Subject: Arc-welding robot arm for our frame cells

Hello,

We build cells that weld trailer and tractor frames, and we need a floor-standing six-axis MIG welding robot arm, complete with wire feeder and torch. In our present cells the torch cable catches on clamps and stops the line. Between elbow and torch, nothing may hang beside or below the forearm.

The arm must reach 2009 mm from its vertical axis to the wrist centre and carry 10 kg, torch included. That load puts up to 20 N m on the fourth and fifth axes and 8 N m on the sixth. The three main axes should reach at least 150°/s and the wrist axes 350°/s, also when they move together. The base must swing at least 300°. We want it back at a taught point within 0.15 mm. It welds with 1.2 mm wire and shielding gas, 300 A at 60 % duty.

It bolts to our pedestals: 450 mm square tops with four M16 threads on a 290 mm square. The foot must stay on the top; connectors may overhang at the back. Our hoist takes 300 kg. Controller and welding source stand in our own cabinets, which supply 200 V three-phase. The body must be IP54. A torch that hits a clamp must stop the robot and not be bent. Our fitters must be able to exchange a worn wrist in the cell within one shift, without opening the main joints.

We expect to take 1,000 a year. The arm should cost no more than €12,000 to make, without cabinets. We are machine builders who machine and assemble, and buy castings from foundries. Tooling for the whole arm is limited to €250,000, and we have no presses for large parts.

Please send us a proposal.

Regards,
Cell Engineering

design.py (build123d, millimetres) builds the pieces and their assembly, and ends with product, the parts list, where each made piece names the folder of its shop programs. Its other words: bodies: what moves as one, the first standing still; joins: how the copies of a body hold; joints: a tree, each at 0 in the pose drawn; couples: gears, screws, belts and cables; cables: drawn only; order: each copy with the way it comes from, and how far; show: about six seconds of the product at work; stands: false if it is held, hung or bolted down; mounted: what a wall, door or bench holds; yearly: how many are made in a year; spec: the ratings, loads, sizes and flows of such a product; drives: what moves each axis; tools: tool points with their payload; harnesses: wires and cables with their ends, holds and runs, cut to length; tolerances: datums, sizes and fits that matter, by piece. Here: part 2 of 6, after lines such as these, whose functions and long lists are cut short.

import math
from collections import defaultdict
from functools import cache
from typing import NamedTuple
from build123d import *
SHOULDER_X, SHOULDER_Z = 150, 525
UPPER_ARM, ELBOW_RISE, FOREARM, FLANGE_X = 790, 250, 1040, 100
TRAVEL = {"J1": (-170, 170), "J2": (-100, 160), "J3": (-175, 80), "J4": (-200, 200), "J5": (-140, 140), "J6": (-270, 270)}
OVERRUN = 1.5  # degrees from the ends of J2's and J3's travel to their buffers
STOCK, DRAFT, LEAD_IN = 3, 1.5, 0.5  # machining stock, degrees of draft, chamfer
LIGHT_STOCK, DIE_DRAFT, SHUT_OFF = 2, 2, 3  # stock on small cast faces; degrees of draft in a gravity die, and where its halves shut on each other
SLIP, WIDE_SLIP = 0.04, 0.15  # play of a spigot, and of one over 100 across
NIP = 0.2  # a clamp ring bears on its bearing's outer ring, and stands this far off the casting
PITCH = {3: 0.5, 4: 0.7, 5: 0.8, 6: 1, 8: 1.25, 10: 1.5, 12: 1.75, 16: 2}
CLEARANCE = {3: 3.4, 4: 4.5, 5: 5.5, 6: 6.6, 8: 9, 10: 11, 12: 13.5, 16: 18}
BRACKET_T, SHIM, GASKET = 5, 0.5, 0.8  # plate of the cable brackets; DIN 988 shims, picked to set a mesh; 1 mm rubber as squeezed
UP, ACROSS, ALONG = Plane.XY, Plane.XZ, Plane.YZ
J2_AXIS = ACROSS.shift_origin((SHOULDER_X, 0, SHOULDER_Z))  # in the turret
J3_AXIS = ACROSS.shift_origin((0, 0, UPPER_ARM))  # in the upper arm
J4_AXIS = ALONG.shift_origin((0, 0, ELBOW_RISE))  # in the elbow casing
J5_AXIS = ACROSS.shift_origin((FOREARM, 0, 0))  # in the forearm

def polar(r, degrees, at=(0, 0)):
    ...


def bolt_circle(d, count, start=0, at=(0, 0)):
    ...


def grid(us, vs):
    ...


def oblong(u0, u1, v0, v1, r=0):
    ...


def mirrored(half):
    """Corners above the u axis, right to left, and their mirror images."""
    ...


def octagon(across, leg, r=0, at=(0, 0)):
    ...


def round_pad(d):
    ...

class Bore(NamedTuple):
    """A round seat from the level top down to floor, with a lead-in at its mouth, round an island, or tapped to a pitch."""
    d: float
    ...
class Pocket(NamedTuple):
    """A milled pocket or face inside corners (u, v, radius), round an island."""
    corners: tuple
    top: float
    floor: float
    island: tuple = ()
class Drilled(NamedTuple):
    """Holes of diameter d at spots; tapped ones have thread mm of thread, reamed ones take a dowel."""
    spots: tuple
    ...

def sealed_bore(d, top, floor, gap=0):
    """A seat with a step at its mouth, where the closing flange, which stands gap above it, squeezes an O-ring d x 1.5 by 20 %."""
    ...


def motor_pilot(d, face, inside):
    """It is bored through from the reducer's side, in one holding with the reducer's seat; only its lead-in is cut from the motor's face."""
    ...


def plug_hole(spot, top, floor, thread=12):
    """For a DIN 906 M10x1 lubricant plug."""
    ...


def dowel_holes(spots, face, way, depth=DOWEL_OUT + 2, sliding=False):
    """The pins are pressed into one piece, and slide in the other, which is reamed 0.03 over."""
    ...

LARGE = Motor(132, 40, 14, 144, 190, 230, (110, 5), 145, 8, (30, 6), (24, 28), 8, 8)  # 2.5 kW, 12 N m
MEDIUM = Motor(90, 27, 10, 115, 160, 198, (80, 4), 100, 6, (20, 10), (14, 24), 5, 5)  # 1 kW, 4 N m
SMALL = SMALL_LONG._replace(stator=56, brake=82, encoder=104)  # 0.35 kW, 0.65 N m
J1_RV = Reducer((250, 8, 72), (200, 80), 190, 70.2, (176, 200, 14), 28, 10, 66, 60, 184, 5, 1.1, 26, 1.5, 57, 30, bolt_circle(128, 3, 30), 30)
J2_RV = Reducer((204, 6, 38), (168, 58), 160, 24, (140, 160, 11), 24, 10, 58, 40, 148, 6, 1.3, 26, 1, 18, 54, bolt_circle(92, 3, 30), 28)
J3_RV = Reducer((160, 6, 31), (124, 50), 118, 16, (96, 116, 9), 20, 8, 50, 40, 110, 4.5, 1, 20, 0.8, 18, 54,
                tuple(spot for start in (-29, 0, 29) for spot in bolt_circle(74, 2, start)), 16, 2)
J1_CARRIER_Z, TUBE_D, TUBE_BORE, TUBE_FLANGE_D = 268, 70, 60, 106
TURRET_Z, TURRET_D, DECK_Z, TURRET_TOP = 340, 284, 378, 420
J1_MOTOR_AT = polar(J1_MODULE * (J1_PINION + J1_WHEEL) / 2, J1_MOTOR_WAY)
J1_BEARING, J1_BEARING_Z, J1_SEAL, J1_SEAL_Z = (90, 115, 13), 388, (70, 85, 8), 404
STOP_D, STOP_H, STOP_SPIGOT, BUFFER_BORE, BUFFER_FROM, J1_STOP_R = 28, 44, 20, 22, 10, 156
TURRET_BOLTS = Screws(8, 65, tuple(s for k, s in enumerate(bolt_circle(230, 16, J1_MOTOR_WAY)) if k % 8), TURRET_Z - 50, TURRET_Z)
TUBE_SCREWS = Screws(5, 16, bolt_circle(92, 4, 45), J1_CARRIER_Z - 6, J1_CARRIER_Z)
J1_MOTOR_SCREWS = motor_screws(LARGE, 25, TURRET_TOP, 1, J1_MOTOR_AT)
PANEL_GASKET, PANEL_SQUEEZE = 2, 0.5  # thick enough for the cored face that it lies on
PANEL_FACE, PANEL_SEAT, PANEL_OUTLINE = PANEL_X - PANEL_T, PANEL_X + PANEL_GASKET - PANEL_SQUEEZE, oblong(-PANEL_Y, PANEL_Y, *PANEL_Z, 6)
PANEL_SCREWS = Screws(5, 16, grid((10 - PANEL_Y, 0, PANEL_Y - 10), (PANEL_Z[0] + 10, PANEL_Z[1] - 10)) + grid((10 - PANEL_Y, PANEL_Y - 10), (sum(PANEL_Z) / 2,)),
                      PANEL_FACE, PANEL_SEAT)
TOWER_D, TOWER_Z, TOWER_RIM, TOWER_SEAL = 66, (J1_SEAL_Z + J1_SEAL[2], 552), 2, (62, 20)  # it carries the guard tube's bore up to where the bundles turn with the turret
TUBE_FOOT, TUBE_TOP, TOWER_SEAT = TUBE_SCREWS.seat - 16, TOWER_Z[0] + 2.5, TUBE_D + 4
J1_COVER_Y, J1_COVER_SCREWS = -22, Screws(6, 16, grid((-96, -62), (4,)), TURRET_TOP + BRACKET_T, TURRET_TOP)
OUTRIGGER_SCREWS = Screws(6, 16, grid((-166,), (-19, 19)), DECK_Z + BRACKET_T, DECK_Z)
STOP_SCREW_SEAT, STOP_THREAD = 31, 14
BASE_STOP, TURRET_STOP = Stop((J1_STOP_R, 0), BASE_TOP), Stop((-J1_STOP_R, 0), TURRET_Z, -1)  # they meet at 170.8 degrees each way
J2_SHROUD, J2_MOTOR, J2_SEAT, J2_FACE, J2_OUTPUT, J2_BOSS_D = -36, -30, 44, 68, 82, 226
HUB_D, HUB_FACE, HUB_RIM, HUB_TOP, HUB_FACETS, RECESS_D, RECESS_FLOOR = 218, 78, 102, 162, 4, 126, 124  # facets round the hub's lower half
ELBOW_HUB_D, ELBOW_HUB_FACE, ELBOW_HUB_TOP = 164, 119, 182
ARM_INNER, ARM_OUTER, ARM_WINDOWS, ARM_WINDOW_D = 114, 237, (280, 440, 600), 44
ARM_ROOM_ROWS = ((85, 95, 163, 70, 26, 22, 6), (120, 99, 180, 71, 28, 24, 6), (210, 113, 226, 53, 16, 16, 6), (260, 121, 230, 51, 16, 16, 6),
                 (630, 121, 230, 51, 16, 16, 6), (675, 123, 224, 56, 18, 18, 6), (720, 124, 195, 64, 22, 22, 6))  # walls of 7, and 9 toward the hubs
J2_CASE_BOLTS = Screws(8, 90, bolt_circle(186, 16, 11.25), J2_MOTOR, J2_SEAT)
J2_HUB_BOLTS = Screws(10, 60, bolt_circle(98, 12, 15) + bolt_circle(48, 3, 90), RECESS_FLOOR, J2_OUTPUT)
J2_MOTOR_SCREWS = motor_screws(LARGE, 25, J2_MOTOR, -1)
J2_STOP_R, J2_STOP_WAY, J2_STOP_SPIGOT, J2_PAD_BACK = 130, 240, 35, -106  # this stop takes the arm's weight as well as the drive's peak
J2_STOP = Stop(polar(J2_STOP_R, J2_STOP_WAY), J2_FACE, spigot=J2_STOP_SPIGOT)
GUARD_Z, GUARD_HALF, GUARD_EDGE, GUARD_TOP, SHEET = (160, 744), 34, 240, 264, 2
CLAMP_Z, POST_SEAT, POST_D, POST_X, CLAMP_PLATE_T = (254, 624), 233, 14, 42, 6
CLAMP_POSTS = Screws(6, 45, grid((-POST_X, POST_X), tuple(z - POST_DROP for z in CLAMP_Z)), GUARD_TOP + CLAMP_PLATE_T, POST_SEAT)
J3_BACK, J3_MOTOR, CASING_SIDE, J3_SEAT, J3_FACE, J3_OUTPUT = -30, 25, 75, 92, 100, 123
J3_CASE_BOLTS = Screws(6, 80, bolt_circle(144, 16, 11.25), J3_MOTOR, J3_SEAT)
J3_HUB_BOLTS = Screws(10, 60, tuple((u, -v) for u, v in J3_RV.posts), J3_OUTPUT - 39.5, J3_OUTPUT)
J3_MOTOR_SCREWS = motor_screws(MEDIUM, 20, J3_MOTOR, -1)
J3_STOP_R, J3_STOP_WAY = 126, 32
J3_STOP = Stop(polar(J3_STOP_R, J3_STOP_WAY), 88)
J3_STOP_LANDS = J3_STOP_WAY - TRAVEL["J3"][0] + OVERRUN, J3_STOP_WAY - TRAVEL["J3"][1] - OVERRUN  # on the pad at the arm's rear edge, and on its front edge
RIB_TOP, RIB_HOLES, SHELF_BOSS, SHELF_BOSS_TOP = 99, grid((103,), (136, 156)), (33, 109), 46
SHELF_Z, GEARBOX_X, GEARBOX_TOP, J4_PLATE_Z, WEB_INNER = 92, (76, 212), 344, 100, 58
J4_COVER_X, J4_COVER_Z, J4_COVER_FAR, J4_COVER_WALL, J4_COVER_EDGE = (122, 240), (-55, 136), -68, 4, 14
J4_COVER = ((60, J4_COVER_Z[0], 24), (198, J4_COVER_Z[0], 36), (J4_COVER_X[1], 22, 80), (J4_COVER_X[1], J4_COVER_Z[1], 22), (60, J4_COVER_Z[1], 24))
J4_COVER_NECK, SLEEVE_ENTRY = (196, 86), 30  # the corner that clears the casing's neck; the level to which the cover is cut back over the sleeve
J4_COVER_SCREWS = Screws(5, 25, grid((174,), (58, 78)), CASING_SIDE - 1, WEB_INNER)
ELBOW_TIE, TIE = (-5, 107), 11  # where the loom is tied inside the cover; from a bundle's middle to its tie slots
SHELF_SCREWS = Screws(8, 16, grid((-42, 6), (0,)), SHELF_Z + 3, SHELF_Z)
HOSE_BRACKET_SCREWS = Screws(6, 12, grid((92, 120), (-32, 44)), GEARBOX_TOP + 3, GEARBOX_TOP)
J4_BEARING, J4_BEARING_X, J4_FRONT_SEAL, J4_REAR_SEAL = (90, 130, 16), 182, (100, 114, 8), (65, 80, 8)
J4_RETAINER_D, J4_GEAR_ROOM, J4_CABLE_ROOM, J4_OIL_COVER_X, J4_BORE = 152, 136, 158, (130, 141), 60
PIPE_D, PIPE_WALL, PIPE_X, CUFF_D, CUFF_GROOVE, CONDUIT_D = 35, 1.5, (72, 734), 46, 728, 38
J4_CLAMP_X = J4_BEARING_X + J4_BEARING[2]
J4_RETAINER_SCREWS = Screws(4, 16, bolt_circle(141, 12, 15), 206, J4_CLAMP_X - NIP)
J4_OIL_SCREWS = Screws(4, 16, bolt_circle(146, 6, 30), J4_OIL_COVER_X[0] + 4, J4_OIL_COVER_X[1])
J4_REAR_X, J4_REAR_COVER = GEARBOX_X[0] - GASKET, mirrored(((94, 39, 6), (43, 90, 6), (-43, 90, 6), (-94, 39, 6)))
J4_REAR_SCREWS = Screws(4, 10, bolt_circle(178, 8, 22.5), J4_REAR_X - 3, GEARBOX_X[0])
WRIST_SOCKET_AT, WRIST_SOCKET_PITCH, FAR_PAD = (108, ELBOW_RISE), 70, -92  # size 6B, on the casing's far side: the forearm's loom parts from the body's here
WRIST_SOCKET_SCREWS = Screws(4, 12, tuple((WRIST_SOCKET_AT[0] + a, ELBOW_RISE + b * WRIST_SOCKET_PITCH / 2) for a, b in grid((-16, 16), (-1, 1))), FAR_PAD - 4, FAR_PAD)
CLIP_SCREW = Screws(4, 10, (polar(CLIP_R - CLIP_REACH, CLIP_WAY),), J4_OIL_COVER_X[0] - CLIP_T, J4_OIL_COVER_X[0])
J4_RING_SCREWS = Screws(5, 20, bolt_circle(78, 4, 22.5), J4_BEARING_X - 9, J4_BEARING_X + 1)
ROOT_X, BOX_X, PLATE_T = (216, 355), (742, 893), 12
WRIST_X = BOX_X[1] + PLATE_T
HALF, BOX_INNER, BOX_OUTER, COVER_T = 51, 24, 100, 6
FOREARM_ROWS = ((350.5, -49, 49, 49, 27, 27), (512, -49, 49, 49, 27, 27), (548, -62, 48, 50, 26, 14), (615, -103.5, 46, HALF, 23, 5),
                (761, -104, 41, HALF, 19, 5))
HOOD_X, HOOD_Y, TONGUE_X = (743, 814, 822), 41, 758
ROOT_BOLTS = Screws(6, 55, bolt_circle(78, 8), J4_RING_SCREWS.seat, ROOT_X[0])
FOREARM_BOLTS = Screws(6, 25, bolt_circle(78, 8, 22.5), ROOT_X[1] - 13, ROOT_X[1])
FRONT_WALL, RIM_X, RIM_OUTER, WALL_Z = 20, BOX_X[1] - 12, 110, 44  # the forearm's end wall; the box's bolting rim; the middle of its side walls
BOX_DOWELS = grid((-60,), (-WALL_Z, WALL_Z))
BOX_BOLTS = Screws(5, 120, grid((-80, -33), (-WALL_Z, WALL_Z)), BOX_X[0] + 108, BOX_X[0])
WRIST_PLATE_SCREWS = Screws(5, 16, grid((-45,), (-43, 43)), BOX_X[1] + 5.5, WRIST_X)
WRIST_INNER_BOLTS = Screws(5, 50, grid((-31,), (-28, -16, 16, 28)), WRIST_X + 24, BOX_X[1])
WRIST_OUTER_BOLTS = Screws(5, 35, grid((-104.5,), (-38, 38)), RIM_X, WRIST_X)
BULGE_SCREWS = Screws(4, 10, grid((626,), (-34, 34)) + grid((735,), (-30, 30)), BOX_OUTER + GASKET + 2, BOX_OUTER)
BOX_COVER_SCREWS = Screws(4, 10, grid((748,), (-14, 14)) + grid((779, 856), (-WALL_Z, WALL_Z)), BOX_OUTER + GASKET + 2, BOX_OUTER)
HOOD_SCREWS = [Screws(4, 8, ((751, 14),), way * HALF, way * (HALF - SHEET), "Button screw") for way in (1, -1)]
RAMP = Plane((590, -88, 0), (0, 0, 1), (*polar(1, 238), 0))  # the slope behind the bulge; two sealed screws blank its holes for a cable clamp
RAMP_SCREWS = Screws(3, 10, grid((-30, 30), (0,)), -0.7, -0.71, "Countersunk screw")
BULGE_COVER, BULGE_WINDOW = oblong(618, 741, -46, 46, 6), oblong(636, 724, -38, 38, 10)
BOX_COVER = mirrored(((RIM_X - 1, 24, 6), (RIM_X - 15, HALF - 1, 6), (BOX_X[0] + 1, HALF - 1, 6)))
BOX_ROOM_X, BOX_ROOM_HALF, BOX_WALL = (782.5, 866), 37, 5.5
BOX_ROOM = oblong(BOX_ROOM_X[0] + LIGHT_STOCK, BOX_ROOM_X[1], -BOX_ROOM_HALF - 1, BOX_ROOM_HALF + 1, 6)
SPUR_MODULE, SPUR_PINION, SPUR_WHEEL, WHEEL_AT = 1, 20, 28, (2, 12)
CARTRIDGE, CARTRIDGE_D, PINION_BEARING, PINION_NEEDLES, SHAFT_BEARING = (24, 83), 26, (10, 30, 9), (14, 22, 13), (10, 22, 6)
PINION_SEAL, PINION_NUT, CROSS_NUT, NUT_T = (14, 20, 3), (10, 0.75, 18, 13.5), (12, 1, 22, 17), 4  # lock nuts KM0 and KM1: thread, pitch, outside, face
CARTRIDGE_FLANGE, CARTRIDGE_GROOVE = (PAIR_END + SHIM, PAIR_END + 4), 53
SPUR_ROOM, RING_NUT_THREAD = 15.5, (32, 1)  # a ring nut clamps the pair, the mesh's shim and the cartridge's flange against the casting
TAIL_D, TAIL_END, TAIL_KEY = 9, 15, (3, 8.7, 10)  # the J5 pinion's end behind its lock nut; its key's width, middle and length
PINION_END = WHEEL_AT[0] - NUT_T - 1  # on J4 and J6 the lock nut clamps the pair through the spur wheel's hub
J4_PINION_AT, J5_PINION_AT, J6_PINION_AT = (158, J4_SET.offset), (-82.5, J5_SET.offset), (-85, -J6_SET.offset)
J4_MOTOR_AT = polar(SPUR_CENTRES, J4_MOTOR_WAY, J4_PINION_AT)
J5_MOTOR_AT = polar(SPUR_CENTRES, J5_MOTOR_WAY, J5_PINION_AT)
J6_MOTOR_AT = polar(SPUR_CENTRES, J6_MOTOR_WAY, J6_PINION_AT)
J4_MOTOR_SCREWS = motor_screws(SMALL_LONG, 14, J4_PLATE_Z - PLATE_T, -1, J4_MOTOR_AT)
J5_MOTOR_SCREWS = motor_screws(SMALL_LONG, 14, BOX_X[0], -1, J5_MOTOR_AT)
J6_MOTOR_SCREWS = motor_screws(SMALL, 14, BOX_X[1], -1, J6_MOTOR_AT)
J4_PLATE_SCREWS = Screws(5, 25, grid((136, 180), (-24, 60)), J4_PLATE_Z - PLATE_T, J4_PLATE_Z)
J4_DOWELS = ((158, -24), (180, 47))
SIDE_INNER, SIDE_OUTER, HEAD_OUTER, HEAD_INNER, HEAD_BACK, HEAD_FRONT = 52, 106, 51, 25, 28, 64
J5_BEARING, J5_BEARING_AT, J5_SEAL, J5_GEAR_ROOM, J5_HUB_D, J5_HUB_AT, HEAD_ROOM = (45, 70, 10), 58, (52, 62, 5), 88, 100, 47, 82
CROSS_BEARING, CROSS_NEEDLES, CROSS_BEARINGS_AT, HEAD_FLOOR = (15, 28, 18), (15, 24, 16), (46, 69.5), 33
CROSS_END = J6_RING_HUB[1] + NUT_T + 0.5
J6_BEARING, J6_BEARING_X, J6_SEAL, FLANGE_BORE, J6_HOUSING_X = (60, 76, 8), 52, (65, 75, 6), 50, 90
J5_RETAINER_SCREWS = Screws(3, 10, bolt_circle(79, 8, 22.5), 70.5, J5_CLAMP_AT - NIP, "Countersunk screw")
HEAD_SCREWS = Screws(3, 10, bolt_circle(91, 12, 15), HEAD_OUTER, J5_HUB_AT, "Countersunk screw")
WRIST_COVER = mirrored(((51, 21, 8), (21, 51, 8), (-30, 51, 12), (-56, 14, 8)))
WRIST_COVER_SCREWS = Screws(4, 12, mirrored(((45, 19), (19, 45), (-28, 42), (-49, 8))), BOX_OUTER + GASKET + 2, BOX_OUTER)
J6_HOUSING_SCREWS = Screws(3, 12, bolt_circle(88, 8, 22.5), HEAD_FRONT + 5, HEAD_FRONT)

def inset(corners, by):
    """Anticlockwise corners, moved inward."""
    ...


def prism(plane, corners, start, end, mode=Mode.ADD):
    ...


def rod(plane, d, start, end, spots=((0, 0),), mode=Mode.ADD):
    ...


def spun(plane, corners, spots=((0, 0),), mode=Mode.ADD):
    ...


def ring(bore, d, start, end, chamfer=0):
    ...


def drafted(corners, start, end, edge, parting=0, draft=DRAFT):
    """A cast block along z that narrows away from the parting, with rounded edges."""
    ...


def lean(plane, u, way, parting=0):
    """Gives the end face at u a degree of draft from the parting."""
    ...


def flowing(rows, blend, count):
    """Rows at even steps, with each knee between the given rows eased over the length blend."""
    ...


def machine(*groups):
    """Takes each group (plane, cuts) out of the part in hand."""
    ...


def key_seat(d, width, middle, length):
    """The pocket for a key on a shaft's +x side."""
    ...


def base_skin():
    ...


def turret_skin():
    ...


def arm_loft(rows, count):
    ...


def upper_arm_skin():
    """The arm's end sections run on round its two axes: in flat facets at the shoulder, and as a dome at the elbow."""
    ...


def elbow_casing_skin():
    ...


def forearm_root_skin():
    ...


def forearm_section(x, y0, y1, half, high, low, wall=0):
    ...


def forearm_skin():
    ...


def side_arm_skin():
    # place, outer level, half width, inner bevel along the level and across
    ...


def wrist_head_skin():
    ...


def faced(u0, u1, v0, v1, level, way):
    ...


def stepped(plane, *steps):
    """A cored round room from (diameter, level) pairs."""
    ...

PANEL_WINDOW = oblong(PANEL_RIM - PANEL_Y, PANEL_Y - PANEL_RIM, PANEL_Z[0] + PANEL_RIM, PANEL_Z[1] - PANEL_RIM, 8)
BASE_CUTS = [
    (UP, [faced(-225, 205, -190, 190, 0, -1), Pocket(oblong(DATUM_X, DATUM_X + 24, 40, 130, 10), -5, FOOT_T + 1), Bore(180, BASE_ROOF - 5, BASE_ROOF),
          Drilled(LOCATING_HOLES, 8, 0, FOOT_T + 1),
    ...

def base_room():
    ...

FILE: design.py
def make_base():
    with BuildPart() as base:
        add(base_skin())
        add(base_room(), mode=Mode.SUBTRACT)
        machine(*BASE_CUTS)
    return base.part


J1_END_ROOM = 0.3  # over the sliding outer ring of the centre gear's upper bearing
J1_SEAT_END = J1_BEARING_Z + J1_BEARING[2] + J1_END_ROOM
J1_RELIEF_Z = J1_SEAT_END + 0.3
J1_GEAR_ROOM, J1_GREASE, J2_GREASE = 186, (polar(86, 222), polar(86, 260)), (SHOULDER_X, 0)
J2_PLUG_Z, TOOLING_HOLES = SHOULDER_Z + 113, tuple(polar(131, way) for way in (62, 205, 275))
TURRET_CUTS = [
    (UP, [faced(-195, 160, -160, 160, TURRET_Z, -1), Bore(J1_RV.nose[0], TURRET_Z, TURRET_Z + 9, lead=LEAD_IN), Bore(J1_GEAR_ROOM, TURRET_Z + 9, J1_BEARING_Z),
          Bore(J1_BEARING[1], J1_BEARING_Z, J1_SEAT_END, lead=LEAD_IN), Bore(108, J1_SEAT_END, J1_RELIEF_Z),
          Bore(J1_SEAL[1], J1_RELIEF_Z, TOWER_Z[0] + TOWER_RIM, lead=LEAD_IN), Bore(TOWER_SEAT, TOWER_Z[0] + TOWER_RIM, TURRET_TOP + 8), TURRET_BOLTS.tapped(),
          *TURRET_STOP.seat,
          Drilled(TOOLING_HOLES, 6.8, TURRET_Z, DECK_Z + 2),
          Pocket(((-130, -50, 10), (-20, -50, 10), (-20, 20, 10), (15, 32, 10), (27, 44, 10), (45, 75, 10), (45, 190, 10), (-130, 190, 10)), TURRET_TOP + 10,
                 TURRET_TOP),
          Bore(LARGE.spigot[0], TURRET_TOP, TURRET_TOP - 6, J1_MOTOR_AT, LEAD_IN), Bore(58, TURRET_TOP - 6, 354, J1_MOTOR_AT), J1_MOTOR_SCREWS.tapped(),
          J1_COVER_SCREWS.tapped(),
          faced(-200, -136, -50, 50, DECK_Z, 1), OUTRIGGER_SCREWS.tapped(),
          *(cut for spot in J1_GREASE for cut in (Bore(20, 408, 400, spot), plug_hole(spot, 400, 382, 15)))]),
    (J2_AXIS, [Bore(J2_BOSS_D + 6, J2_FACE + 5, J2_FACE), Bore(STOP_D + 6, J2_FACE + 5, J2_FACE, J2_STOP.at),
               Bore(J2_RV.case[0], J2_FACE, J2_SEAT, lead=LEAD_IN), Bore(J2_RV.nose[0] + 1, J2_SEAT, 22), *J2_STOP.seat,
               Bore(202, J2_SHROUD - 1, J2_MOTOR), *motor_pilot(LARGE.spigot[0], J2_MOTOR, J2_MOTOR + 12), J2_CASE_BOLTS.clear(),
               J2_MOTOR_SCREWS.tapped()]),
    (UP, [Bore(20, J2_PLUG_Z + 4, J2_PLUG_Z - 2, J2_GREASE), plug_hole(J2_GREASE, J2_PLUG_Z - 2, SHOULDER_Z + 70)])]

SHOULDER_POCKET = ((-92, -112, 6), (-52, -114, 8), (-36, -140, 6), (18, -142, 6), (46, -108, 5), (-20, -108, 60), (-92, -68, 5))
POCKET_FLOOR = 23


@cache
def turret_room():
    with BuildPart() as room:
        stepped(UP, (180, TURRET_Z - 15), (180, J1_BEARING_Z - STOCK), (102, J1_BEARING_Z - STOCK), (102, J1_RELIEF_Z - STOCK), (66, J1_RELIEF_Z - STOCK),
                (66, TURRET_TOP + 15))
        stepped(J2_AXIS, (198, J2_FACE + 10), (198, J2_SEAT + STOCK), (162, J2_SEAT + STOCK), (160, J2_MOTOR + 22), (120, J2_MOTOR + 22), (118, J2_MOTOR + 10),
                (104, J2_MOTOR + 10), (104, J2_SHROUD - 10))
        prism(J2_AXIS, SHOULDER_POCKET, J2_SHROUD - 10, POCKET_FLOOR)
        rod(J2_AXIS, 20, J2_STOP.screw.tapped().floor - 5, POCKET_FLOOR, (J2_STOP.at,), Mode.SUBTRACT)  # boss of the stop's screw
    return room.part


def make_turret():
    with BuildPart() as turret:
        add(turret_skin())
        add(turret_room(), mode=Mode.SUBTRACT)
        machine(*TURRET_CUTS)
    return turret.part


def stop_seats(r, ways, top, floor):
    """Notches in the arm's two inner edges, where a buffer at radius r lands when it has come round to ways."""
    half = STOP_D / 2
    corners = oblong(r - half - 2, r + 2 * half, -3 * half, half, half - 1)
    return [Pocket(tuple((*polar(turn * v, way + 90, polar(u, way)), edge) for u, v, edge in corners[::turn]), top, floor) for way, turn in zip(ways, (1, -1))]


UPPER_ARM_CUTS = [
    (ACROSS, [Bore(HUB_D + 6, HUB_FACE - 10, HUB_FACE), Bore(J2_RV.output_d, HUB_FACE, J2_OUTPUT, lead=LEAD_IN),
              *stop_seats(J2_STOP_R, (J2_STOP_WAY + TRAVEL["J2"][1] + OVERRUN, J2_STOP_WAY + TRAVEL["J2"][0] - OVERRUN), HUB_FACE, J2_FACE + STOP_H + 2),
              Pocket(round_pad(RECESS_D - 6), RECESS_FLOOR + 5, RECESS_FLOOR, round_pad(22)),
              J2_HUB_BOLTS.clear(J2_OUTPUT, RECESS_FLOOR), plug_hole((0, 0), RECESS_FLOOR + STOCK, J2_OUTPUT),
              *(Bore(POST_D + 2, ARM_OUTER + 1, POST_SEAT, spot) for spot in CLAMP_POSTS.spots), CLAMP_POSTS.tapped()]),
    (J3_AXIS, [Bore(ELBOW_HUB_D + 6, ELBOW_HUB_FACE - 10, ELBOW_HUB_FACE), Bore(J3_RV.output_d, ELBOW_HUB_FACE, J3_OUTPUT, lead=LEAD_IN), J3_HUB_BOLTS.tapped(),
               *stop_seats(J3_STOP_R, J3_STOP_LANDS, ARM_INNER - 1, J3_STOP.face + STOP_H + 2),
               Drilled(((0, 0),), 10, ELBOW_HUB_TOP + 1, J3_OUTPUT, 16, 1, sink=20)])]


@cache
def upper_arm_room():
    with BuildPart() as room:
        add(arm_loft(ARM_ROOM_ROWS, 20))
        rod(ACROSS, ARM_WINDOW_D, 85, 150, grid((0,), ARM_WINDOWS))
        stepped(ACROSS, (RECESS_D + 4, HUB_TOP + 20), (RECESS_D - 2, RECESS_FLOOR + STOCK), (RECESS_D - 30, RECESS_FLOOR + STOCK - 0.5))
    return room.part


def make_upper_arm():
    with BuildPart() as arm:
        add(upper_arm_skin())
        add(upper_arm_room(), mode=Mode.SUBTRACT)
        machine(*UPPER_ARM_CUTS)
    return arm.part


def cartridge_seat(at, level, through, motor_at=None):
    """The spur stage's chamber, the ring nut's thread and the seats of bearing pair and cartridge, under a motor plate at level."""
    (nut, pitch), floor, pair, flange = RING_NUT_THREAD, level + SPUR_ROOM, level + CARTRIDGE[0], level + CARTRIDGE_FLANGE[1]
    pinion = [Bore(25, level, floor, motor_at), Bore(9, floor, floor + 4.5, motor_at)] if motor_at else []
    return [Bore(33, level, floor, at), *pinion, Bore(nut, floor, pair - 1.5 * pitch, at, pitch=pitch), Bore(nut - pitch, pair - 1.5 * pitch, pair + 0.5, at),
            Bore(PINION_BEARING[1], pair + 0.5, flange, at, 0.3), Bore(CARTRIDGE_D, flange, level + CARTRIDGE[1] + 1, at, LEAD_IN),
            Drilled((at,), through, level + CARTRIDGE[1] + 1, level + 106)]


J4_FILLER, J4_DRAIN, J4_GLASS, J3_GREASE = (162, 0), (118, 130), (156, ELBOW_RISE), (0, -57)
ELBOW_CASING_CUTS = [
    (ACROSS, [Bore(190, J3_FACE + 10, J3_FACE), Bore(J3_RV.case[0], J3_FACE, J3_SEAT, lead=LEAD_IN), Bore(J3_RV.nose[0] + 1, J3_SEAT, 70),
              Bore(STOP_D + 20, J3_STOP.face + 3, J3_STOP.face, J3_STOP.at), *J3_STOP.seat, Drilled(((108, 14),), 6, 86, 72, 10, 1),
              *(Bore(18, CASING_SIDE + 1, CASING_SIDE - 1, spot) for spot in J4_COVER_SCREWS.spots), J4_COVER_SCREWS.clear(),
              Bore(158, J3_MOTOR - 6, J3_MOTOR), *motor_pilot(MEDIUM.spigot[0], J3_MOTOR, J3_MOTOR + 20),
              Drilled(J3_CASE_BOLTS.spots, 7, J3_SEAT, J3_MOTOR), J3_MOTOR_SCREWS.tapped(),
              Pocket(oblong(-85, 34, SHELF_Z, SHELF_Z + 24, 10), J3_BACK - 1, 33),
              faced(WRIST_SOCKET_AT[0] - 25, WRIST_SOCKET_AT[0] + 25, ELBOW_RISE - 60, ELBOW_RISE + 60, FAR_PAD, -1), WRIST_SOCKET_SCREWS.tapped(),
              Pocket(oblong(WRIST_SOCKET_AT[0] - 18, WRIST_SOCKET_AT[0] + 18, ELBOW_RISE - 26.5, ELBOW_RISE + 26.5, 4.2), FAR_PAD, -70),
              Bore(28, FAR_PAD - 5, FAR_PAD, J4_GLASS), Drilled((J4_GLASS,), 16, FAR_PAD, -62, 12, 1.5), Bore(18, -71, -67, J4_DRAIN), plug_hole(J4_DRAIN, -67, -52)]),
    (J4_AXIS, [faced(-110, 110, -105, 115, GEARBOX_X[0], -1), Bore(J4_CABLE_ROOM, GEARBOX_X[0], J4_OIL_COVER_X[1]),
               *sealed_bore(J4_GEAR_ROOM, J4_OIL_COVER_X[1], J4_BEARING_X - 5),
               J4_OIL_SCREWS.tapped(), J4_REAR_SCREWS.tapped(),
               faced(-100, 100, -100, 100, GEARBOX_X[1], 1), Bore(J4_RETAINER_D, GEARBOX_X[1], J4_RETAINER_SCREWS.joint),
               *sealed_bore(J4_BEARING[1], J4_RETAINER_SCREWS.joint, J4_BEARING_X, NIP),
               Bore(120, J4_BEARING_X, J4_BEARING_X - 6), J4_RETAINER_SCREWS.tapped()]),
    (UP, [faced(126, 215, -40, 90, J4_PLATE_Z, -1), *cartridge_seat(J4_PINION_AT, J4_PLATE_Z, 20, J4_MOTOR_AT), J4_PLATE_SCREWS.tapped(),
          dowel_holes(J4_DOWELS, J4_PLATE_Z, 1),
          faced(60, 150, -80, 80, GEARBOX_TOP, 1), HOSE_BRACKET_SCREWS.tapped(),
          Bore(20, GEARBOX_TOP, GEARBOX_TOP - 5, J4_FILLER), plug_hole(J4_FILLER, GEARBOX_TOP - 5, 314), Bore(18, -93, -88, J3_GREASE),
          plug_hole(J3_GREASE, -88, -52)])]
SHELF_CUTS = [(UP, [SHELF_SCREWS.tapped()]),
              (ACROSS, [Drilled(RIB_HOLES, 5, RIB_TOP, RIB_TOP - 12, 10, PITCH[5]),
                        Drilled((SHELF_BOSS,), 6, SHELF_BOSS_TOP, SHELF_BOSS_TOP - 14, 10, PITCH[6])])]  # for the user's equipment


@cache
def elbow_casing_room():
    with BuildPart() as room:
        stepped(J4_AXIS, (152, GEARBOX_X[0] - 10), (152, 138), (130, 138), (130, 174), (114, 174), (114, 201), (146, 201), (146, GEARBOX_X[1] + 10))
        stepped(ACROSS, (120, J3_FACE + 10), (116, J3_MOTOR + 19), (74, J3_MOTOR + 19), (74, J3_MOTOR - STOCK), (161, J3_MOTOR - STOCK), (164, J3_BACK - 10))
        prism(ACROSS, ((30, 40, 5), (60, -16, 5), (105, -16, 6), (105, 112, 6), (66, 112, 6), (30, 84, 6)), J3_BACK + 10, J3_MOTOR - 6)
        prism(ACROSS, ((34, 76, 3), (62, 58, 20), (82, 24, 20), (84, -15, 5), (104, -15, 6), (104, 111, 6), (66, 111, 6), (34, 85, 3)), 0, J3_MOTOR + 19)
        prism(UP, ((101, -50, 6), (184, -50, 6), (184, 18, 5), (139, 18, 6), (139, 58, 6), (101, 58, 6)), 124, 163)  # oil sump of J4
        prism(UP, oblong(157, 174, -38, 16, 5), 150, 205)
    return room.part


def make_elbow_casing():
    with BuildPart() as casing:
        add(elbow_casing_skin())
        add(elbow_casing_room(), mode=Mode.SUBTRACT)
        machine(*ELBOW_CASING_CUTS, *SHELF_CUTS)
    return casing.part


WIRE_WAY, PILOT_D = oblong(-31.5, -8, -10, 10, 5.2), 64  # the slot beside the pipe passes the wrist motors' plugs

FOREARM_ROOT_CUTS = [
    (ALONG, [faced(-80, 80, -80, 80, ROOT_X[0], -1), Bore(PILOT_D, ROOT_X[0], ROOT_X[0] + 3, lead=LEAD_IN),
             Bore(PIPE_D + 0.15, ROOT_X[0] + 3, ROOT_X[0] + 21, lead=LEAD_IN),
             Pocket(WIRE_WAY, ROOT_X[0] + 3, ROOT_X[0] + 21), ROOT_BOLTS.tapped(),
             *(Bore(10, ROOT_X[0], ROOT_X[0] + 1.2, spot) for spot in ROOT_BOLTS.spots), Drilled(FOREARM_BOLTS.spots, 11, ROOT_X[0], ROOT_X[0] + 22),
             faced(-70, 70, -70, 70, ROOT_X[1], 1), Bore(PILOT_D, ROOT_X[1], ROOT_X[1] - 3, lead=LEAD_IN), FOREARM_BOLTS.clear(ROOT_X[1], FOREARM_BOLTS.seat)])]


@cache
def forearm_root_room():
    with BuildPart() as room:
        stepped(ALONG, (28, ROOT_X[0] - 10), (28, ROOT_X[0] + 20), (115, ROOT_X[0] + 20), (115, 262), (92, FOREARM_BOLTS.seat), (J4_BORE, FOREARM_BOLTS.seat),
                (J4_BORE, ROOT_X[1] + 10))
    return room.part


def make_forearm_root():
    with BuildPart() as root:
        add(forearm_root_skin())
        add(forearm_root_room(), mode=Mode.SUBTRACT)
        machine(*FOREARM_ROOT_CUTS)
    return root.part


HOOD_PATH = ((1 - BOX_INNER, -HALF), (HOOD_Y - 19, -HALF), (HOOD_Y, 19 - HALF), (HOOD_Y, HALF - 19), (HOOD_Y - 19, HALF), (1 - BOX_INNER, HALF))
TONGUE = inset(((2, -HALF, 5), *((y, z, 6) for y, z in HOOD_PATH[1:-1]), (2, HALF, 5)), SHEET)
J5_WINDOW = oblong(J5_MOTOR_AT[0] - 29, J5_MOTOR_AT[0] + 29, J5_MOTOR_AT[1] - 29, BOX_ROOM_HALF, 6.2)  # passes the motor, and J6's plugs beside it
FOREARM_CUTS = [
    (ALONG, [Pocket(oblong(-70, 70, -70, 70, 10), ROOT_X[1] - 10, ROOT_X[1], round_pad(PILOT_D - SLIP)), Bore(80, ROOT_X[1] - 10, ROOT_X[1] - 2),
             Bore(J4_BORE, ROOT_X[1] - 2, ROOT_X[1] + 21), FOREARM_BOLTS.tapped(),
             Pocket(oblong(-125, 65, -75, 75, 10), TONGUE_X + 5, BOX_X[0], TONGUE), faced(-20, 60, -70, 70, TONGUE_X, 1), BOX_BOLTS.tapped(),
             Pocket(J5_WINDOW, BOX_X[0], BOX_X[0] - FRONT_WALL - 1), Bore(CUFF_D + 4, TONGUE_X, BOX_X[0]),
             Bore(CUFF_D, BOX_X[0], BOX_X[0] - FRONT_WALL - 1, lead=LEAD_IN), dowel_holes(BOX_DOWELS, BOX_X[0], -1, sliding=True)]),
    (ACROSS, [faced(590, 780, -70, 70, BOX_OUTER, 1), BULGE_SCREWS.tapped(11)]),
    (UP, [screws.tapped(8) for screws in HOOD_SCREWS]), (RAMP, [RAMP_SCREWS.tapped(8)._replace(sink=RAMP_SCREWS.clear().sink)])]


@cache
def forearm_room():
    with BuildPart() as room:
        loft([forearm_section(*row, 6 if row[0] > 500 else 5)
              for row in flowing(((ROOT_X[1] + 20, *FOREARM_ROWS[0][1:]), *FOREARM_ROWS[1:-1], (BOX_X[0] - FRONT_WALL, -99, 42, HALF, 20, 5)), 30, 16)])
        rod(ALONG, J4_BORE - 4, ROOT_X[1] - 10, ROOT_X[1] + 30)
        prism(ALONG, inset(J5_WINDOW, STOCK), BOX_X[0] - FRONT_WALL - 10, TONGUE_X + 15)
        rod(ALONG, CUFF_D - 2 * STOCK, BOX_X[0] - FRONT_WALL - 10, TONGUE_X + 15)
        prism(ACROSS, BULGE_WINDOW, 70, BOX_OUTER + 12)
    return room.part


def make_forearm():
    with BuildPart() as forearm:
        add(forearm_skin())
        add(forearm_room(), mode=Mode.SUBTRACT)
        machine(*FOREARM_CUTS)
    return forearm.part


SIDE_ARM_CUTS = [
    (J5_AXIS, [Pocket(mirrored(((75, 75, 10), (-14.5, 75, 10), (-57, 14.5, 9))), SIDE_OUTER + 2, BOX_OUTER),
               Bore(J5_GEAR_ROOM, BOX_OUTER, J5_RETAINER_SCREWS.joint),
               Bore(J5_BEARING[1], J5_RETAINER_SCREWS.joint, J5_BEARING_AT, lead=LEAD_IN), Bore(J5_SEAL[1], J5_BEARING_AT, SIDE_INNER - 4),
               J5_RETAINER_SCREWS.tapped(), WRIST_COVER_SCREWS.tapped(),
               faced(-85, 70, -70, 70, SIDE_INNER, -1)]),
    (ACROSS, [Pocket(oblong(WRIST_INNER_BOLTS.seat, WRIST_INNER_BOLTS.seat + 24, -70, 70, 10), BOX_INNER - 2, SIDE_INNER)]),
    (ALONG, [faced(-130, -5, -70, 70, WRIST_X, -1), *cartridge_seat(J6_PINION_AT, WRIST_X, 17, J6_MOTOR_AT), *cartridge_seat(J5_PINION_AT, WRIST_X, 17),
             dowel_holes(BOX_DOWELS, WRIST_X, 1, sliding=True)])]
NOSE_BEVEL, NOSE_PLUG, NOSE_PLUG_AT = Plane((FOREARM, 0, 0), (0, -1, 0), (1, 0, 1)), (78, 0), 52
SIDE_ARM_HOLES = [(ALONG, [WRIST_INNER_BOLTS.clear(WRIST_X, WRIST_INNER_BOLTS.seat), WRIST_OUTER_BOLTS.tapped(), WRIST_PLATE_SCREWS.tapped()]),
                  (NOSE_BEVEL, [plug_hole(NOSE_PLUG, NOSE_PLUG_AT + 1, NOSE_PLUG_AT - 14)])]


@cache
def side_arm_room():
    with BuildPart() as room:
        stepped(J5_AXIS, (82, SIDE_OUTER + 6), (82, 71), (56, 71), (56, SIDE_INNER - 10))
    return room.part


def make_side_arm():
    with BuildPart() as arm:
        add(side_arm_skin())
        add(side_arm_room(), mode=Mode.SUBTRACT)
        machine(*SIDE_ARM_CUTS, *SIDE_ARM_HOLES)
    return arm.part


WRIST_HEAD_CUTS = [
    (ACROSS, [Bore(J5_HUB_D + 6, HEAD_OUTER + 1, J5_HUB_AT), *sealed_bore(HEAD_ROOM, J5_HUB_AT, HEAD_FLOOR), HEAD_SCREWS.tapped(),
              Bore(HEAD_ROOM - 0.5, HEAD_FLOOR, 28.8, island=64.4)]),  # a groove for the bevel's teeth; the island closes the rear seal's seat
    (ALONG, [faced(-70, 65, -70, 70, HEAD_FRONT, 1), *sealed_bore(J6_BEARING[1], HEAD_FRONT, J6_BEARING_X, NIP), Bore(72.5, J6_BEARING_X, HEAD_BACK + 4.5),
             Bore(63, HEAD_BACK + 4.5, HEAD_BACK - 2), J6_HOUSING_SCREWS.tapped()])]
WRIST_HEAD_HOLES = [(UP, [Drilled(((HEAD_BACK, -33),), 4, HALF, HALF - 9, 7, PITCH[4])])]  # for the mastering gauge


@cache
def wrist_head_room():
    with BuildPart() as room:
        stepped(ALONG, (66, HEAD_FRONT + 10), (64, HEAD_BACK + 8))
    return room.part


def make_wrist_head():
    with BuildPart() as head:
        add(wrist_head_skin())
        add(wrist_head_room(), mode=Mode.SUBTRACT)
        machine(*WRIST_HEAD_CUTS, *WRIST_HEAD_HOLES)
    return head.part


J4_COVER_CUTS = [(ACROSS, [J4_COVER_SCREWS.tapped(12)]),
                 (ALONG, [Drilled(grid((ELBOW_TIE[0],), (ELBOW_TIE[1] - TIE, ELBOW_TIE[1] + TIE)), 8, J4_COVER_X[1], J4_COVER_X[1] - 4 * J4_COVER_WALL)])]


def from_j4_cover_parting(corners, to, edge):
    return ACROSS * drafted(corners, J4_COVER_FAR - 1, to, edge, J4_COVER_FAR - 1, SHUT_OFF)


@cache
def j4_cover_skin():
    (neck_x, neck_z), over = J4_COVER_NECK, WEB_INNER + 5
    with BuildPart() as skin:
        add(ACROSS * drafted(J4_COVER, J4_COVER_FAR, WEB_INNER, J4_COVER_EDGE, J4_COVER_FAR, SHUT_OFF))
        add(ACROSS * drafted(oblong(neck_x - 10, J4_COVER_X[1] + 20, neck_z - 4, J4_COVER_Z[1] + 20, 12), SLEEVE_ENTRY, over, 8, over, SHUT_OFF),
            mode=Mode.SUBTRACT)
    return skin.part


@cache
def j4_cover_room():
    """The shell's inside, open toward the casing, and at the far side, where the motors' leads fan out."""
    back, (low, high), (neck_x, neck_z) = J4_COVER_X[0], J4_COVER_Z, J4_COVER_NECK
    with BuildPart() as room:
        add(from_j4_cover_parting(inset(J4_COVER, J4_COVER_WALL), WEB_INNER - J4_COVER_WALL, J4_COVER_EDGE - J4_COVER_WALL))
        spun(ACROSS, ((0, WEB_INNER, 0), (7.5, WEB_INNER, 0), (6.5, WEB_INNER - 11, 1.5), (0, WEB_INNER - 11, 0)), J4_COVER_SCREWS.spots, Mode.SUBTRACT)
        add(from_j4_cover_parting(((30, low - 20, 12), (back + 8, low - 20, 12), (back + 8, neck_z - 8, 3), (neck_x + 8, neck_z - 8, 12), (neck_x + 8, high + 24, 12),
                                   (30, high + 24, 12)), WEB_INNER + 6, 2))
    return room.part


def make_j4_motor_cover():
    with BuildPart() as cover:
        add(j4_cover_skin())
        add(j4_cover_room(), mode=Mode.SUBTRACT)
        machine(*J4_COVER_CUTS)
    return cover.part


# ================================================================ motor box, plates and covers
def motor_seat(screws, at, top):
    return [Bore(SMALL.spigot[0], top, top + 3, at, LEAD_IN), Bore(23, top + 3, top + PLATE_T + 1, at), screws.tapped()]


BOX_SECTION = mirrored(((-BOX_INNER, 0, 0), (-BOX_INNER - 1.2, HALF, 7), (-BOX_OUTER - 2, HALF, 6), (-RIM_OUTER, HALF - 8, 6), (-RIM_OUTER - 1, 0, 0)))
BOX_WIRE_WAY, BOX_WIRE_D = (-43, 28), 16  # passes the J6 motor's plugs
SPUR_CHAMBER = oblong(BOX_X[0] + PLATE_T, BOX_X[0] + PLATE_T + CARTRIDGE[0], -42, 8, 6.2)
J6_WINDOW = ((-95.5, -BOX_ROOM_HALF, 4.2), (-62, -BOX_ROOM_HALF, 4.2), (-37.5, -24, 4.2), (-37.5, BOX_ROOM_HALF, 4.2), (-95.5, BOX_ROOM_HALF, 4.2))
BEARING_FACE = oblong(BOX_ROOM_X[0], BOX_ROOM_X[0] + 18, J5_PINION_AT[1] - 16, J5_PINION_AT[1] + 18, 4.2)  # for the flange of the J5 shaft's bearing
MOTOR_BOX_CUTS = [
    (ACROSS, [Pocket(oblong(BOX_X[0] - 20, RIM_X, -70, 70, 10), RIM_OUTER + 3, BOX_OUTER), Pocket(BEARING_FACE, BOX_OUTER, 68),
              Pocket(SPUR_CHAMBER, BOX_OUTER, 50), BOX_COVER_SCREWS.tapped()]),
    (ALONG, [*(faced(-130, -5, -70, 70, x, way) for x, way in zip(BOX_X, (-1, 1))), Pocket(J6_WINDOW, BOX_X[1], BOX_ROOM_X[1] - 7),
             WRIST_INNER_BOLTS.tapped(), WRIST_OUTER_BOLTS.clear(BOX_X[1], RIM_X - 1), *BOX_BOLTS.sunk(BOX_X[1])[:-1], dowel_holes(BOX_DOWELS, BOX_X[1], -1, sliding=True),
             *motor_seat(J5_MOTOR_SCREWS, J5_MOTOR_AT, BOX_X[0]), dowel_holes(BOX_DOWELS, BOX_X[0], 1),
             *(BOX_BOLTS.clear(x, (BOX_X[0] + BOX_BOLTS.seat + way) / 2) for x, way in ((BOX_X[0], 1), (BOX_BOLTS.seat, -1))),
             Drilled((BOX_WIRE_WAY,), BOX_WIRE_D, BOX_X[0], BOX_ROOM_X[0] + 8),
             Drilled((J5_PINION_AT,), SHAFT_BEARING[1], BOX_ROOM_X[1] - 7, BOX_ROOM_X[0] - 7, reamed=True)])]


@cache
def motor_box_skin():
    back, front = BOX_X[0] - STOCK, BOX_X[1] + STOCK
    with BuildPart() as rim:
        prism(ALONG, BOX_SECTION, RIM_X - STOCK, front)
        lean(ACROSS, RIM_X - STOCK, -1)
    with BuildPart() as skin:
        prism(ALONG, mirrored((*BOX_SECTION[:2], (-BOX_OUTER - LIGHT_STOCK, HALF, 4), (-BOX_OUTER - STOCK, 0, 0))), back, front)
        add(rim.part)
        lean(ACROSS, back, -1)
        lean(ACROSS, front, 1)
    return skin.part


@cache
def motor_box_room():
    floor = BOX_INNER + BOX_WALL
    with BuildPart() as room:
        prism(ACROSS, BOX_ROOM, floor, BOX_OUTER + 12)
        prism(ACROSS, oblong(BOX_ROOM[0][0], 838, 4 - HALF, 0, 5), floor, 90)  # wider at the J6 motor's plugs
        fillet(room.faces().sort_by(Axis.Y)[-1].edges(), 3)
        prism(ALONG, inset(J6_WINDOW, LIGHT_STOCK), BOX_ROOM_X[1] - 10, BOX_X[1] + 12)
    return room.part


def make_motor_box():
    with BuildPart() as box:
        add(motor_box_skin())
        add(motor_box_room(), mode=Mode.SUBTRACT)
        machine(*MOTOR_BOX_CUTS)
    return box.part


WRIST_PLATE_CUTS = [
    (ALONG, [*motor_seat(J6_MOTOR_SCREWS, J6_MOTOR_AT, BOX_X[1]), WRIST_INNER_BOLTS.clear(BOX_X[1], WRIST_X), WRIST_OUTER_BOLTS.clear(BOX_X[1], WRIST_X),
             Drilled((J5_PINION_AT,), 18, BOX_X[1], WRIST_X + 0.5), Bore(PINION_NUT[2] + 2, WRIST_X, WRIST_X + PINION_END - 1, J6_PINION_AT), *WRIST_PLATE_SCREWS.sunk(BOX_X[1]),
             dowel_holes(BOX_DOWELS, BOX_X[1], 1, PLATE_T + 1)])]


def make_wrist_plate():
    with BuildPart() as plate:
        prism(ALONG, BOX_SECTION, BOX_X[1], WRIST_X)
        machine(*WRIST_PLATE_CUTS)
    return plate.part


J4_PLATE = oblong(128, 188, -32, 68, 6)
J4_PLATE_CUTS = [(UP, [*motor_seat(J4_MOTOR_SCREWS, J4_MOTOR_AT, J4_PLATE_Z - PLATE_T), J4_PLATE_SCREWS.clear(),
                       Bore(PINION_NUT[2] + 2, J4_PLATE_Z, J4_PLATE_Z + PINION_END - 1, J4_PINION_AT), dowel_holes(J4_DOWELS, J4_PLATE_Z - PLATE_T, 1, PLATE_T + 1, sliding=True),
                       plug_hole((158, 50), J4_PLATE_Z - PLATE_T, J4_PLATE_Z + 3)])]


def make_j4_motor_plate():
    with BuildPart() as plate:
        prism(UP, J4_PLATE, J4_PLATE_Z - PLATE_T, J4_PLATE_Z)
        machine(*J4_PLATE_CUTS)
    return plate.part


COVER_SEAT, COVER_TOP, COVER_EDGE, COVER_WALL = BOX_OUTER + GASKET, BOX_OUTER + GASKET + COVER_T, 4, 4
COVER_PARTING = COVER_SEAT - LIGHT_STOCK
WRIST_GLASS, WRIST_PLUGS = (-2, 26), ((-24, -8), (30, 0))


def cover_cuts(corners, screws, *more):
    us = [u for u, *_ in corners]
    return [(ACROSS, [faced(min(us) - 15, max(us) + 15, -HALF - 15, HALF + 15, COVER_SEAT, -1), *screws.sunk(COVER_TOP), *more])]


BULGE_COVER_CUTS, BOX_COVER_CUTS = cover_cuts(BULGE_COVER, BULGE_SCREWS), cover_cuts(BOX_COVER, BOX_COVER_SCREWS)
WRIST_COVER_CUTS = cover_cuts(WRIST_COVER, WRIST_COVER_SCREWS, Drilled((WRIST_GLASS,), 16, COVER_TOP, BOX_OUTER - 6, 9, 1.5),
                              Drilled(WRIST_PLUGS, 10, COVER_TOP, BOX_OUTER - 4, 8, 1), Bore(CROSS_NUT[2] + 3, COVER_SEAT, CROSS_END + 1))


def cover_skin(corners):
    return ACROSS * drafted(corners, COVER_PARTING, COVER_TOP, COVER_EDGE, COVER_PARTING, DIE_DRAFT)


def cover_room(window):
    return ACROSS * drafted(window, COVER_PARTING - 1, COVER_TOP - COVER_WALL, 1.5, COVER_PARTING - 1, 2 * DIE_DRAFT)


def make_cover(corners, cuts, window=()):
    with BuildPart() as cover:
        add(cover_skin(corners))
        if window:
            add(cover_room(window), mode=Mode.SUBTRACT)
        machine(*cuts)
    return cover.part


def make_motor_box_cover():
    return make_cover(BOX_COVER, BOX_COVER_CUTS, BOX_ROOM)


def make_bulge_cover():
    return make_cover(BULGE_COVER, BULGE_COVER_CUTS, BULGE_WINDOW)


def make_wrist_cover():
    return make_cover(WRIST_COVER, WRIST_COVER_CUTS)


def make_gasket(corners, screws, *windows, t=1):
    with BuildPart() as gasket:
        prism(UP, corners, 0, t)
        for window in windows:
            prism(UP, window, 0, t, Mode.SUBTRACT)
        rod(UP, CLEARANCE[screws.size], 0, t, screws.spots, Mode.SUBTRACT)
    return gasket.part


def make_motor_box_gasket():
    return make_gasket(BOX_COVER, BOX_COVER_SCREWS, BOX_ROOM, SPUR_CHAMBER)


def make_panel_gasket():
    return make_gasket(PANEL_OUTLINE, PANEL_SCREWS, PANEL_WINDOW, t=PANEL_GASKET)


def make_j4_rear_gasket():
    return make_gasket(J4_REAR_COVER, J4_REAR_SCREWS, round_pad(J4_CABLE_ROOM))


def make_bulge_gasket():
    return make_gasket(BULGE_COVER, BULGE_SCREWS, BULGE_WINDOW)


def make_wrist_gasket():
    return make_gasket(WRIST_COVER, WRIST_COVER_SCREWS, octagon(86, 25, 40))


# ================================================================ turned pieces: half sections (diameter, level, chamfer), and what is milled and drilled after
def set_screw_hole(size, level, d, bore):
    """Radial, on the -x side."""
    return ALONG, [Drilled(((0, level),), size, -d / 2, 4.5 * PITCH[size] + 0.2 - bore / 2, (d - bore) / 2 + 3 * PITCH[size], PITCH[size])]


C = LEAD_IN
GUARD_TUBE = ((TUBE_BORE, TUBE_SCREWS.seat), (TUBE_BORE + 6, TUBE_FOOT), (TUBE_D, TUBE_FOOT, C), (TUBE_D, TUBE_SCREWS.seat), (TUBE_FLANGE_D, TUBE_SCREWS.seat, C),
              (TUBE_FLANGE_D, J1_CARRIER_Z, C), (TUBE_D, J1_CARRIER_Z), (TUBE_D, TUBE_TOP, 1), (TUBE_BORE, TUBE_TOP, 1))  # its flared foot leads the bundles in
TOWER_RIM_D, TOWER_NECK = J1_SEAL[1] - 1.5, TOWER_Z[1] - TOWER_SEAL[1]
TOWER_FOOT, TOWER_PADS = TOWER_Z[0] + 0.6, bolt_circle(78, 6, 30)  # it stands on the lip seal with pads, which keep the gate's mark clear
TOWER_PAD = ((0, TOWER_Z[0]), (3.5, TOWER_Z[0]), (4, TOWER_FOOT), (0, TOWER_FOOT))
TOWER_SKIN = ((TOWER_RIM_D, TOWER_FOOT), (TOWER_RIM_D, TOWER_Z[0] + TOWER_RIM, 0.3), (TOWER_SEAT + 0.1, TOWER_Z[0] + TOWER_RIM), (TOWER_SEAT + 0.1, TURRET_TOP - 3),
              (TOWER_SEAT - 0.1, TURRET_TOP + 4), (TOWER_D + 2.5, TURRET_TOP + 10), (TOWER_D, TOWER_Z[1], C), (TOWER_SEAL[0] + 0.2, TOWER_Z[1], C),
              (TOWER_SEAL[0] - 0.2, TOWER_NECK))
TOWER_ROOM = ((TUBE_BORE, TOWER_NECK), (TUBE_BORE + 2.5, TURRET_TOP + 9), (TOWER_SEAT - 6, TURRET_TOP + 3), (TOWER_SEAT - 5, TUBE_TOP + 2), (TUBE_D + 1, TUBE_TOP + 1),
              (TUBE_D + 1.2, TOWER_FOOT))
CABLE_TOWER = (*TOWER_SKIN, *TOWER_ROOM)  # pressed into the turret from below; the lip seal shuts its rim in
GUARD_TUBE_CUTS = [(UP, [TUBE_SCREWS.clear()])]
STOP_POST, J2_STOP_POST = (((CLEARANCE[8], -spigot), (STOP_D - SLIP, -spigot, 1), (STOP_D - SLIP, BUFFER_FROM, C), (BUFFER_BORE, BUFFER_FROM), (BUFFER_BORE, STOP_H, 1),
                            (14.5, STOP_H, C), (14.5, STOP_SCREW_SEAT), (CLEARANCE[8], STOP_SCREW_SEAT)) for spigot in (STOP_SPIGOT, J2_STOP_SPIGOT))
STOP_BUFFER = ring(BUFFER_BORE - 1, STOP_D, BUFFER_FROM, STOP_H)  # stretched over the post
CLAMP_POST = ((CLEARANCE[6], 0), (POST_D, 0, C), (POST_D, GUARD_TOP - POST_SEAT, C), (CLEARANCE[6], GUARD_TOP - POST_SEAT))
J4_SPINDLE = ((J4_BORE, J4_OIL_COVER_X[0], 1), (J4_REAR_SEAL[0], J4_OIL_COVER_X[0], 1), (J4_REAR_SEAL[0], J4_RING_SCREWS.joint),
              (J4_BEARING[0], J4_RING_SCREWS.joint, C),
              (J4_BEARING[0], J4_CLAMP_X), (J4_FRONT_SEAL[0], J4_CLAMP_X, C), (J4_FRONT_SEAL[0], ROOT_X[0], 1),
              (PILOT_D - SLIP, ROOT_X[0]), (PILOT_D - SLIP, ROOT_X[0] + 2.5, C), (J4_BORE, ROOT_X[0] + 2.5, C))
J4_SPINDLE_CUTS = [(UP, [ROOT_BOLTS.clear(ROOT_X[0], J4_RING_SCREWS.joint), J4_RING_SCREWS.tapped()])]
J4_RETAINER = ((120, J4_CLAMP_X), (J4_RETAINER_D - 0.1, J4_CLAMP_X, C), (J4_RETAINER_D - 0.1, GEARBOX_X[1], C),
               (104, GEARBOX_X[1], C),
               (104, GEARBOX_X[1] - 3), (J4_FRONT_SEAL[1], GEARBOX_X[1] - 3), (J4_FRONT_SEAL[1], J4_CLAMP_X + 1.5, C),
               (120, J4_CLAMP_X + 1.5))
J4_RETAINER_CUTS = [(UP, J4_RETAINER_SCREWS.sunk(GEARBOX_X[1]))]
J4_OIL_COVER = ((69, J4_OIL_COVER_X[0], C), (J4_CABLE_ROOM - 1, J4_OIL_COVER_X[0], C), (J4_CABLE_ROOM - 1, J4_OIL_COVER_X[1], C),
                (J4_GEAR_ROOM - WIDE_SLIP, J4_OIL_COVER_X[1]),
                (J4_GEAR_ROOM - WIDE_SLIP, J4_OIL_COVER_X[1] + 4, C), (J4_REAR_SEAL[1], J4_OIL_COVER_X[1] + 4, C), (J4_REAR_SEAL[1], J4_OIL_COVER_X[0] + 4),
                (69, J4_OIL_COVER_X[0] + 4))
J4_OIL_COVER_CUTS = [(UP, [*J4_OIL_SCREWS.sunk(J4_OIL_COVER_X[0]), CLIP_SCREW.tapped()])]
J4_PIPE = ring(PIPE_D - 2 * PIPE_WALL, PIPE_D, *PIPE_X)
CONDUIT_CUFF = ((PIPE_D + 0.15, PIPE_X[1] - 16, C), (CUFF_D - 0.1, PIPE_X[1] - 16, C), (CUFF_D - 0.1, CUFF_GROOVE), (CUFF_D - 4, CUFF_GROOVE),
                (CUFF_D - 4, CUFF_GROOVE + 3), (CUFF_D - 0.1, CUFF_GROOVE + 3), (CUFF_D - 0.1, PIPE_X[1] + 24, C), (CONDUIT_D - 0.6, PIPE_X[1] + 24, 1),
                (CONDUIT_D - 0.6, PIPE_X[1] + 4), (PIPE_D - 2 * PIPE_WALL, PIPE_X[1] + 4, 1), (PIPE_D - 2 * PIPE_WALL, PIPE_X[1]),
                (PIPE_D + 0.15, PIPE_X[1]))  # carries the pipe's end in the forearm's wall, and seals it
CARTRIDGE_SLEEVE = ((24, CARTRIDGE_FLANGE[0]), (PINION_BEARING[1] - 0.1, CARTRIDGE_FLANGE[0]), (PINION_BEARING[1] - 0.1, CARTRIDGE_FLANGE[1]),
                    (CARTRIDGE_D - 0.02, CARTRIDGE_FLANGE[1]), (CARTRIDGE_D - 0.02, CARTRIDGE_GROOVE), (CARTRIDGE_D - 3.2, CARTRIDGE_GROOVE),
                    (CARTRIDGE_D - 3.2, CARTRIDGE_GROOVE + 3), (CARTRIDGE_D - 0.02, CARTRIDGE_GROOVE + 3),
                    (CARTRIDGE_D - 0.02, CARTRIDGE[1], C), (PINION_NEEDLES[1], CARTRIDGE[1], 0.3),
                    (PINION_NEEDLES[1], CARTRIDGE[1] - PINION_NEEDLES[2]), (PINION_SEAL[1], CARTRIDGE[1] - PINION_NEEDLES[2], 0.3),
                    (PINION_SEAL[1], CARTRIDGE_FLANGE[0] + 1), (24, CARTRIDGE_FLANGE[0] + 1))
RING_NUT_END = CARTRIDGE[0] - 3
RING_NUT = ((20, SPUR_ROOM, 0.3), (RING_NUT_THREAD[0], SPUR_ROOM, C), (RING_NUT_THREAD[0], RING_NUT_END, C), (29.5, RING_NUT_END), (29.5, CARTRIDGE[0], 0.3),
            (24, CARTRIDGE[0]), (24, CARTRIDGE[0] - 1), (20, CARTRIDGE[0] - 1))
RING_NUT_CUTS = [(UP, [Drilled(bolt_circle(25.5, 4), 2.5, SPUR_ROOM, SPUR_ROOM + 3.5)])]  # for a pin spanner
SHAFT_SPAN = WRIST_X - BOX_X[0] - PLATE_T
SHAFT_COLLAR = CARTRIDGE[0] + SHAFT_BEARING[2]
SHAFT_END, SHAFT_KEY = SHAFT_SPAN + 1.5, (3, SHAFT_SPAN - 5, 10)

J5_SHAFT = ((0, WHEEL_AT[0] + 0.5), (10, WHEEL_AT[0] + 0.5, C), (10, SHAFT_COLLAR), (12.5, SHAFT_COLLAR), (12.5, SHAFT_COLLAR + 3),
            (TAIL_D - 0.02, SHAFT_COLLAR + 7), (TAIL_D - 0.02, SHAFT_END, 1), (0, SHAFT_END))
J5_SHAFT_CUTS = [key_seat(10, 3, 10.5, 12), key_seat(TAIL_D, *SHAFT_KEY)]
COUPLING_AT = (1 - PLATE_T, TAIL_END)
J5_COUPLING = ring(TAIL_D - 0.2, 17, *COUPLING_AT, C)  # a keyed sleeve on the pinion; the shaft slides into it as the wrist goes on its dowels
COUPLING_CUTS = [(UP, [Drilled(((0, 0),), TAIL_D, COUPLING_AT[1], COUPLING_AT[0] - 3, reamed=True)]), set_screw_hole(4, TAIL_KEY[1], 17, TAIL_D)]
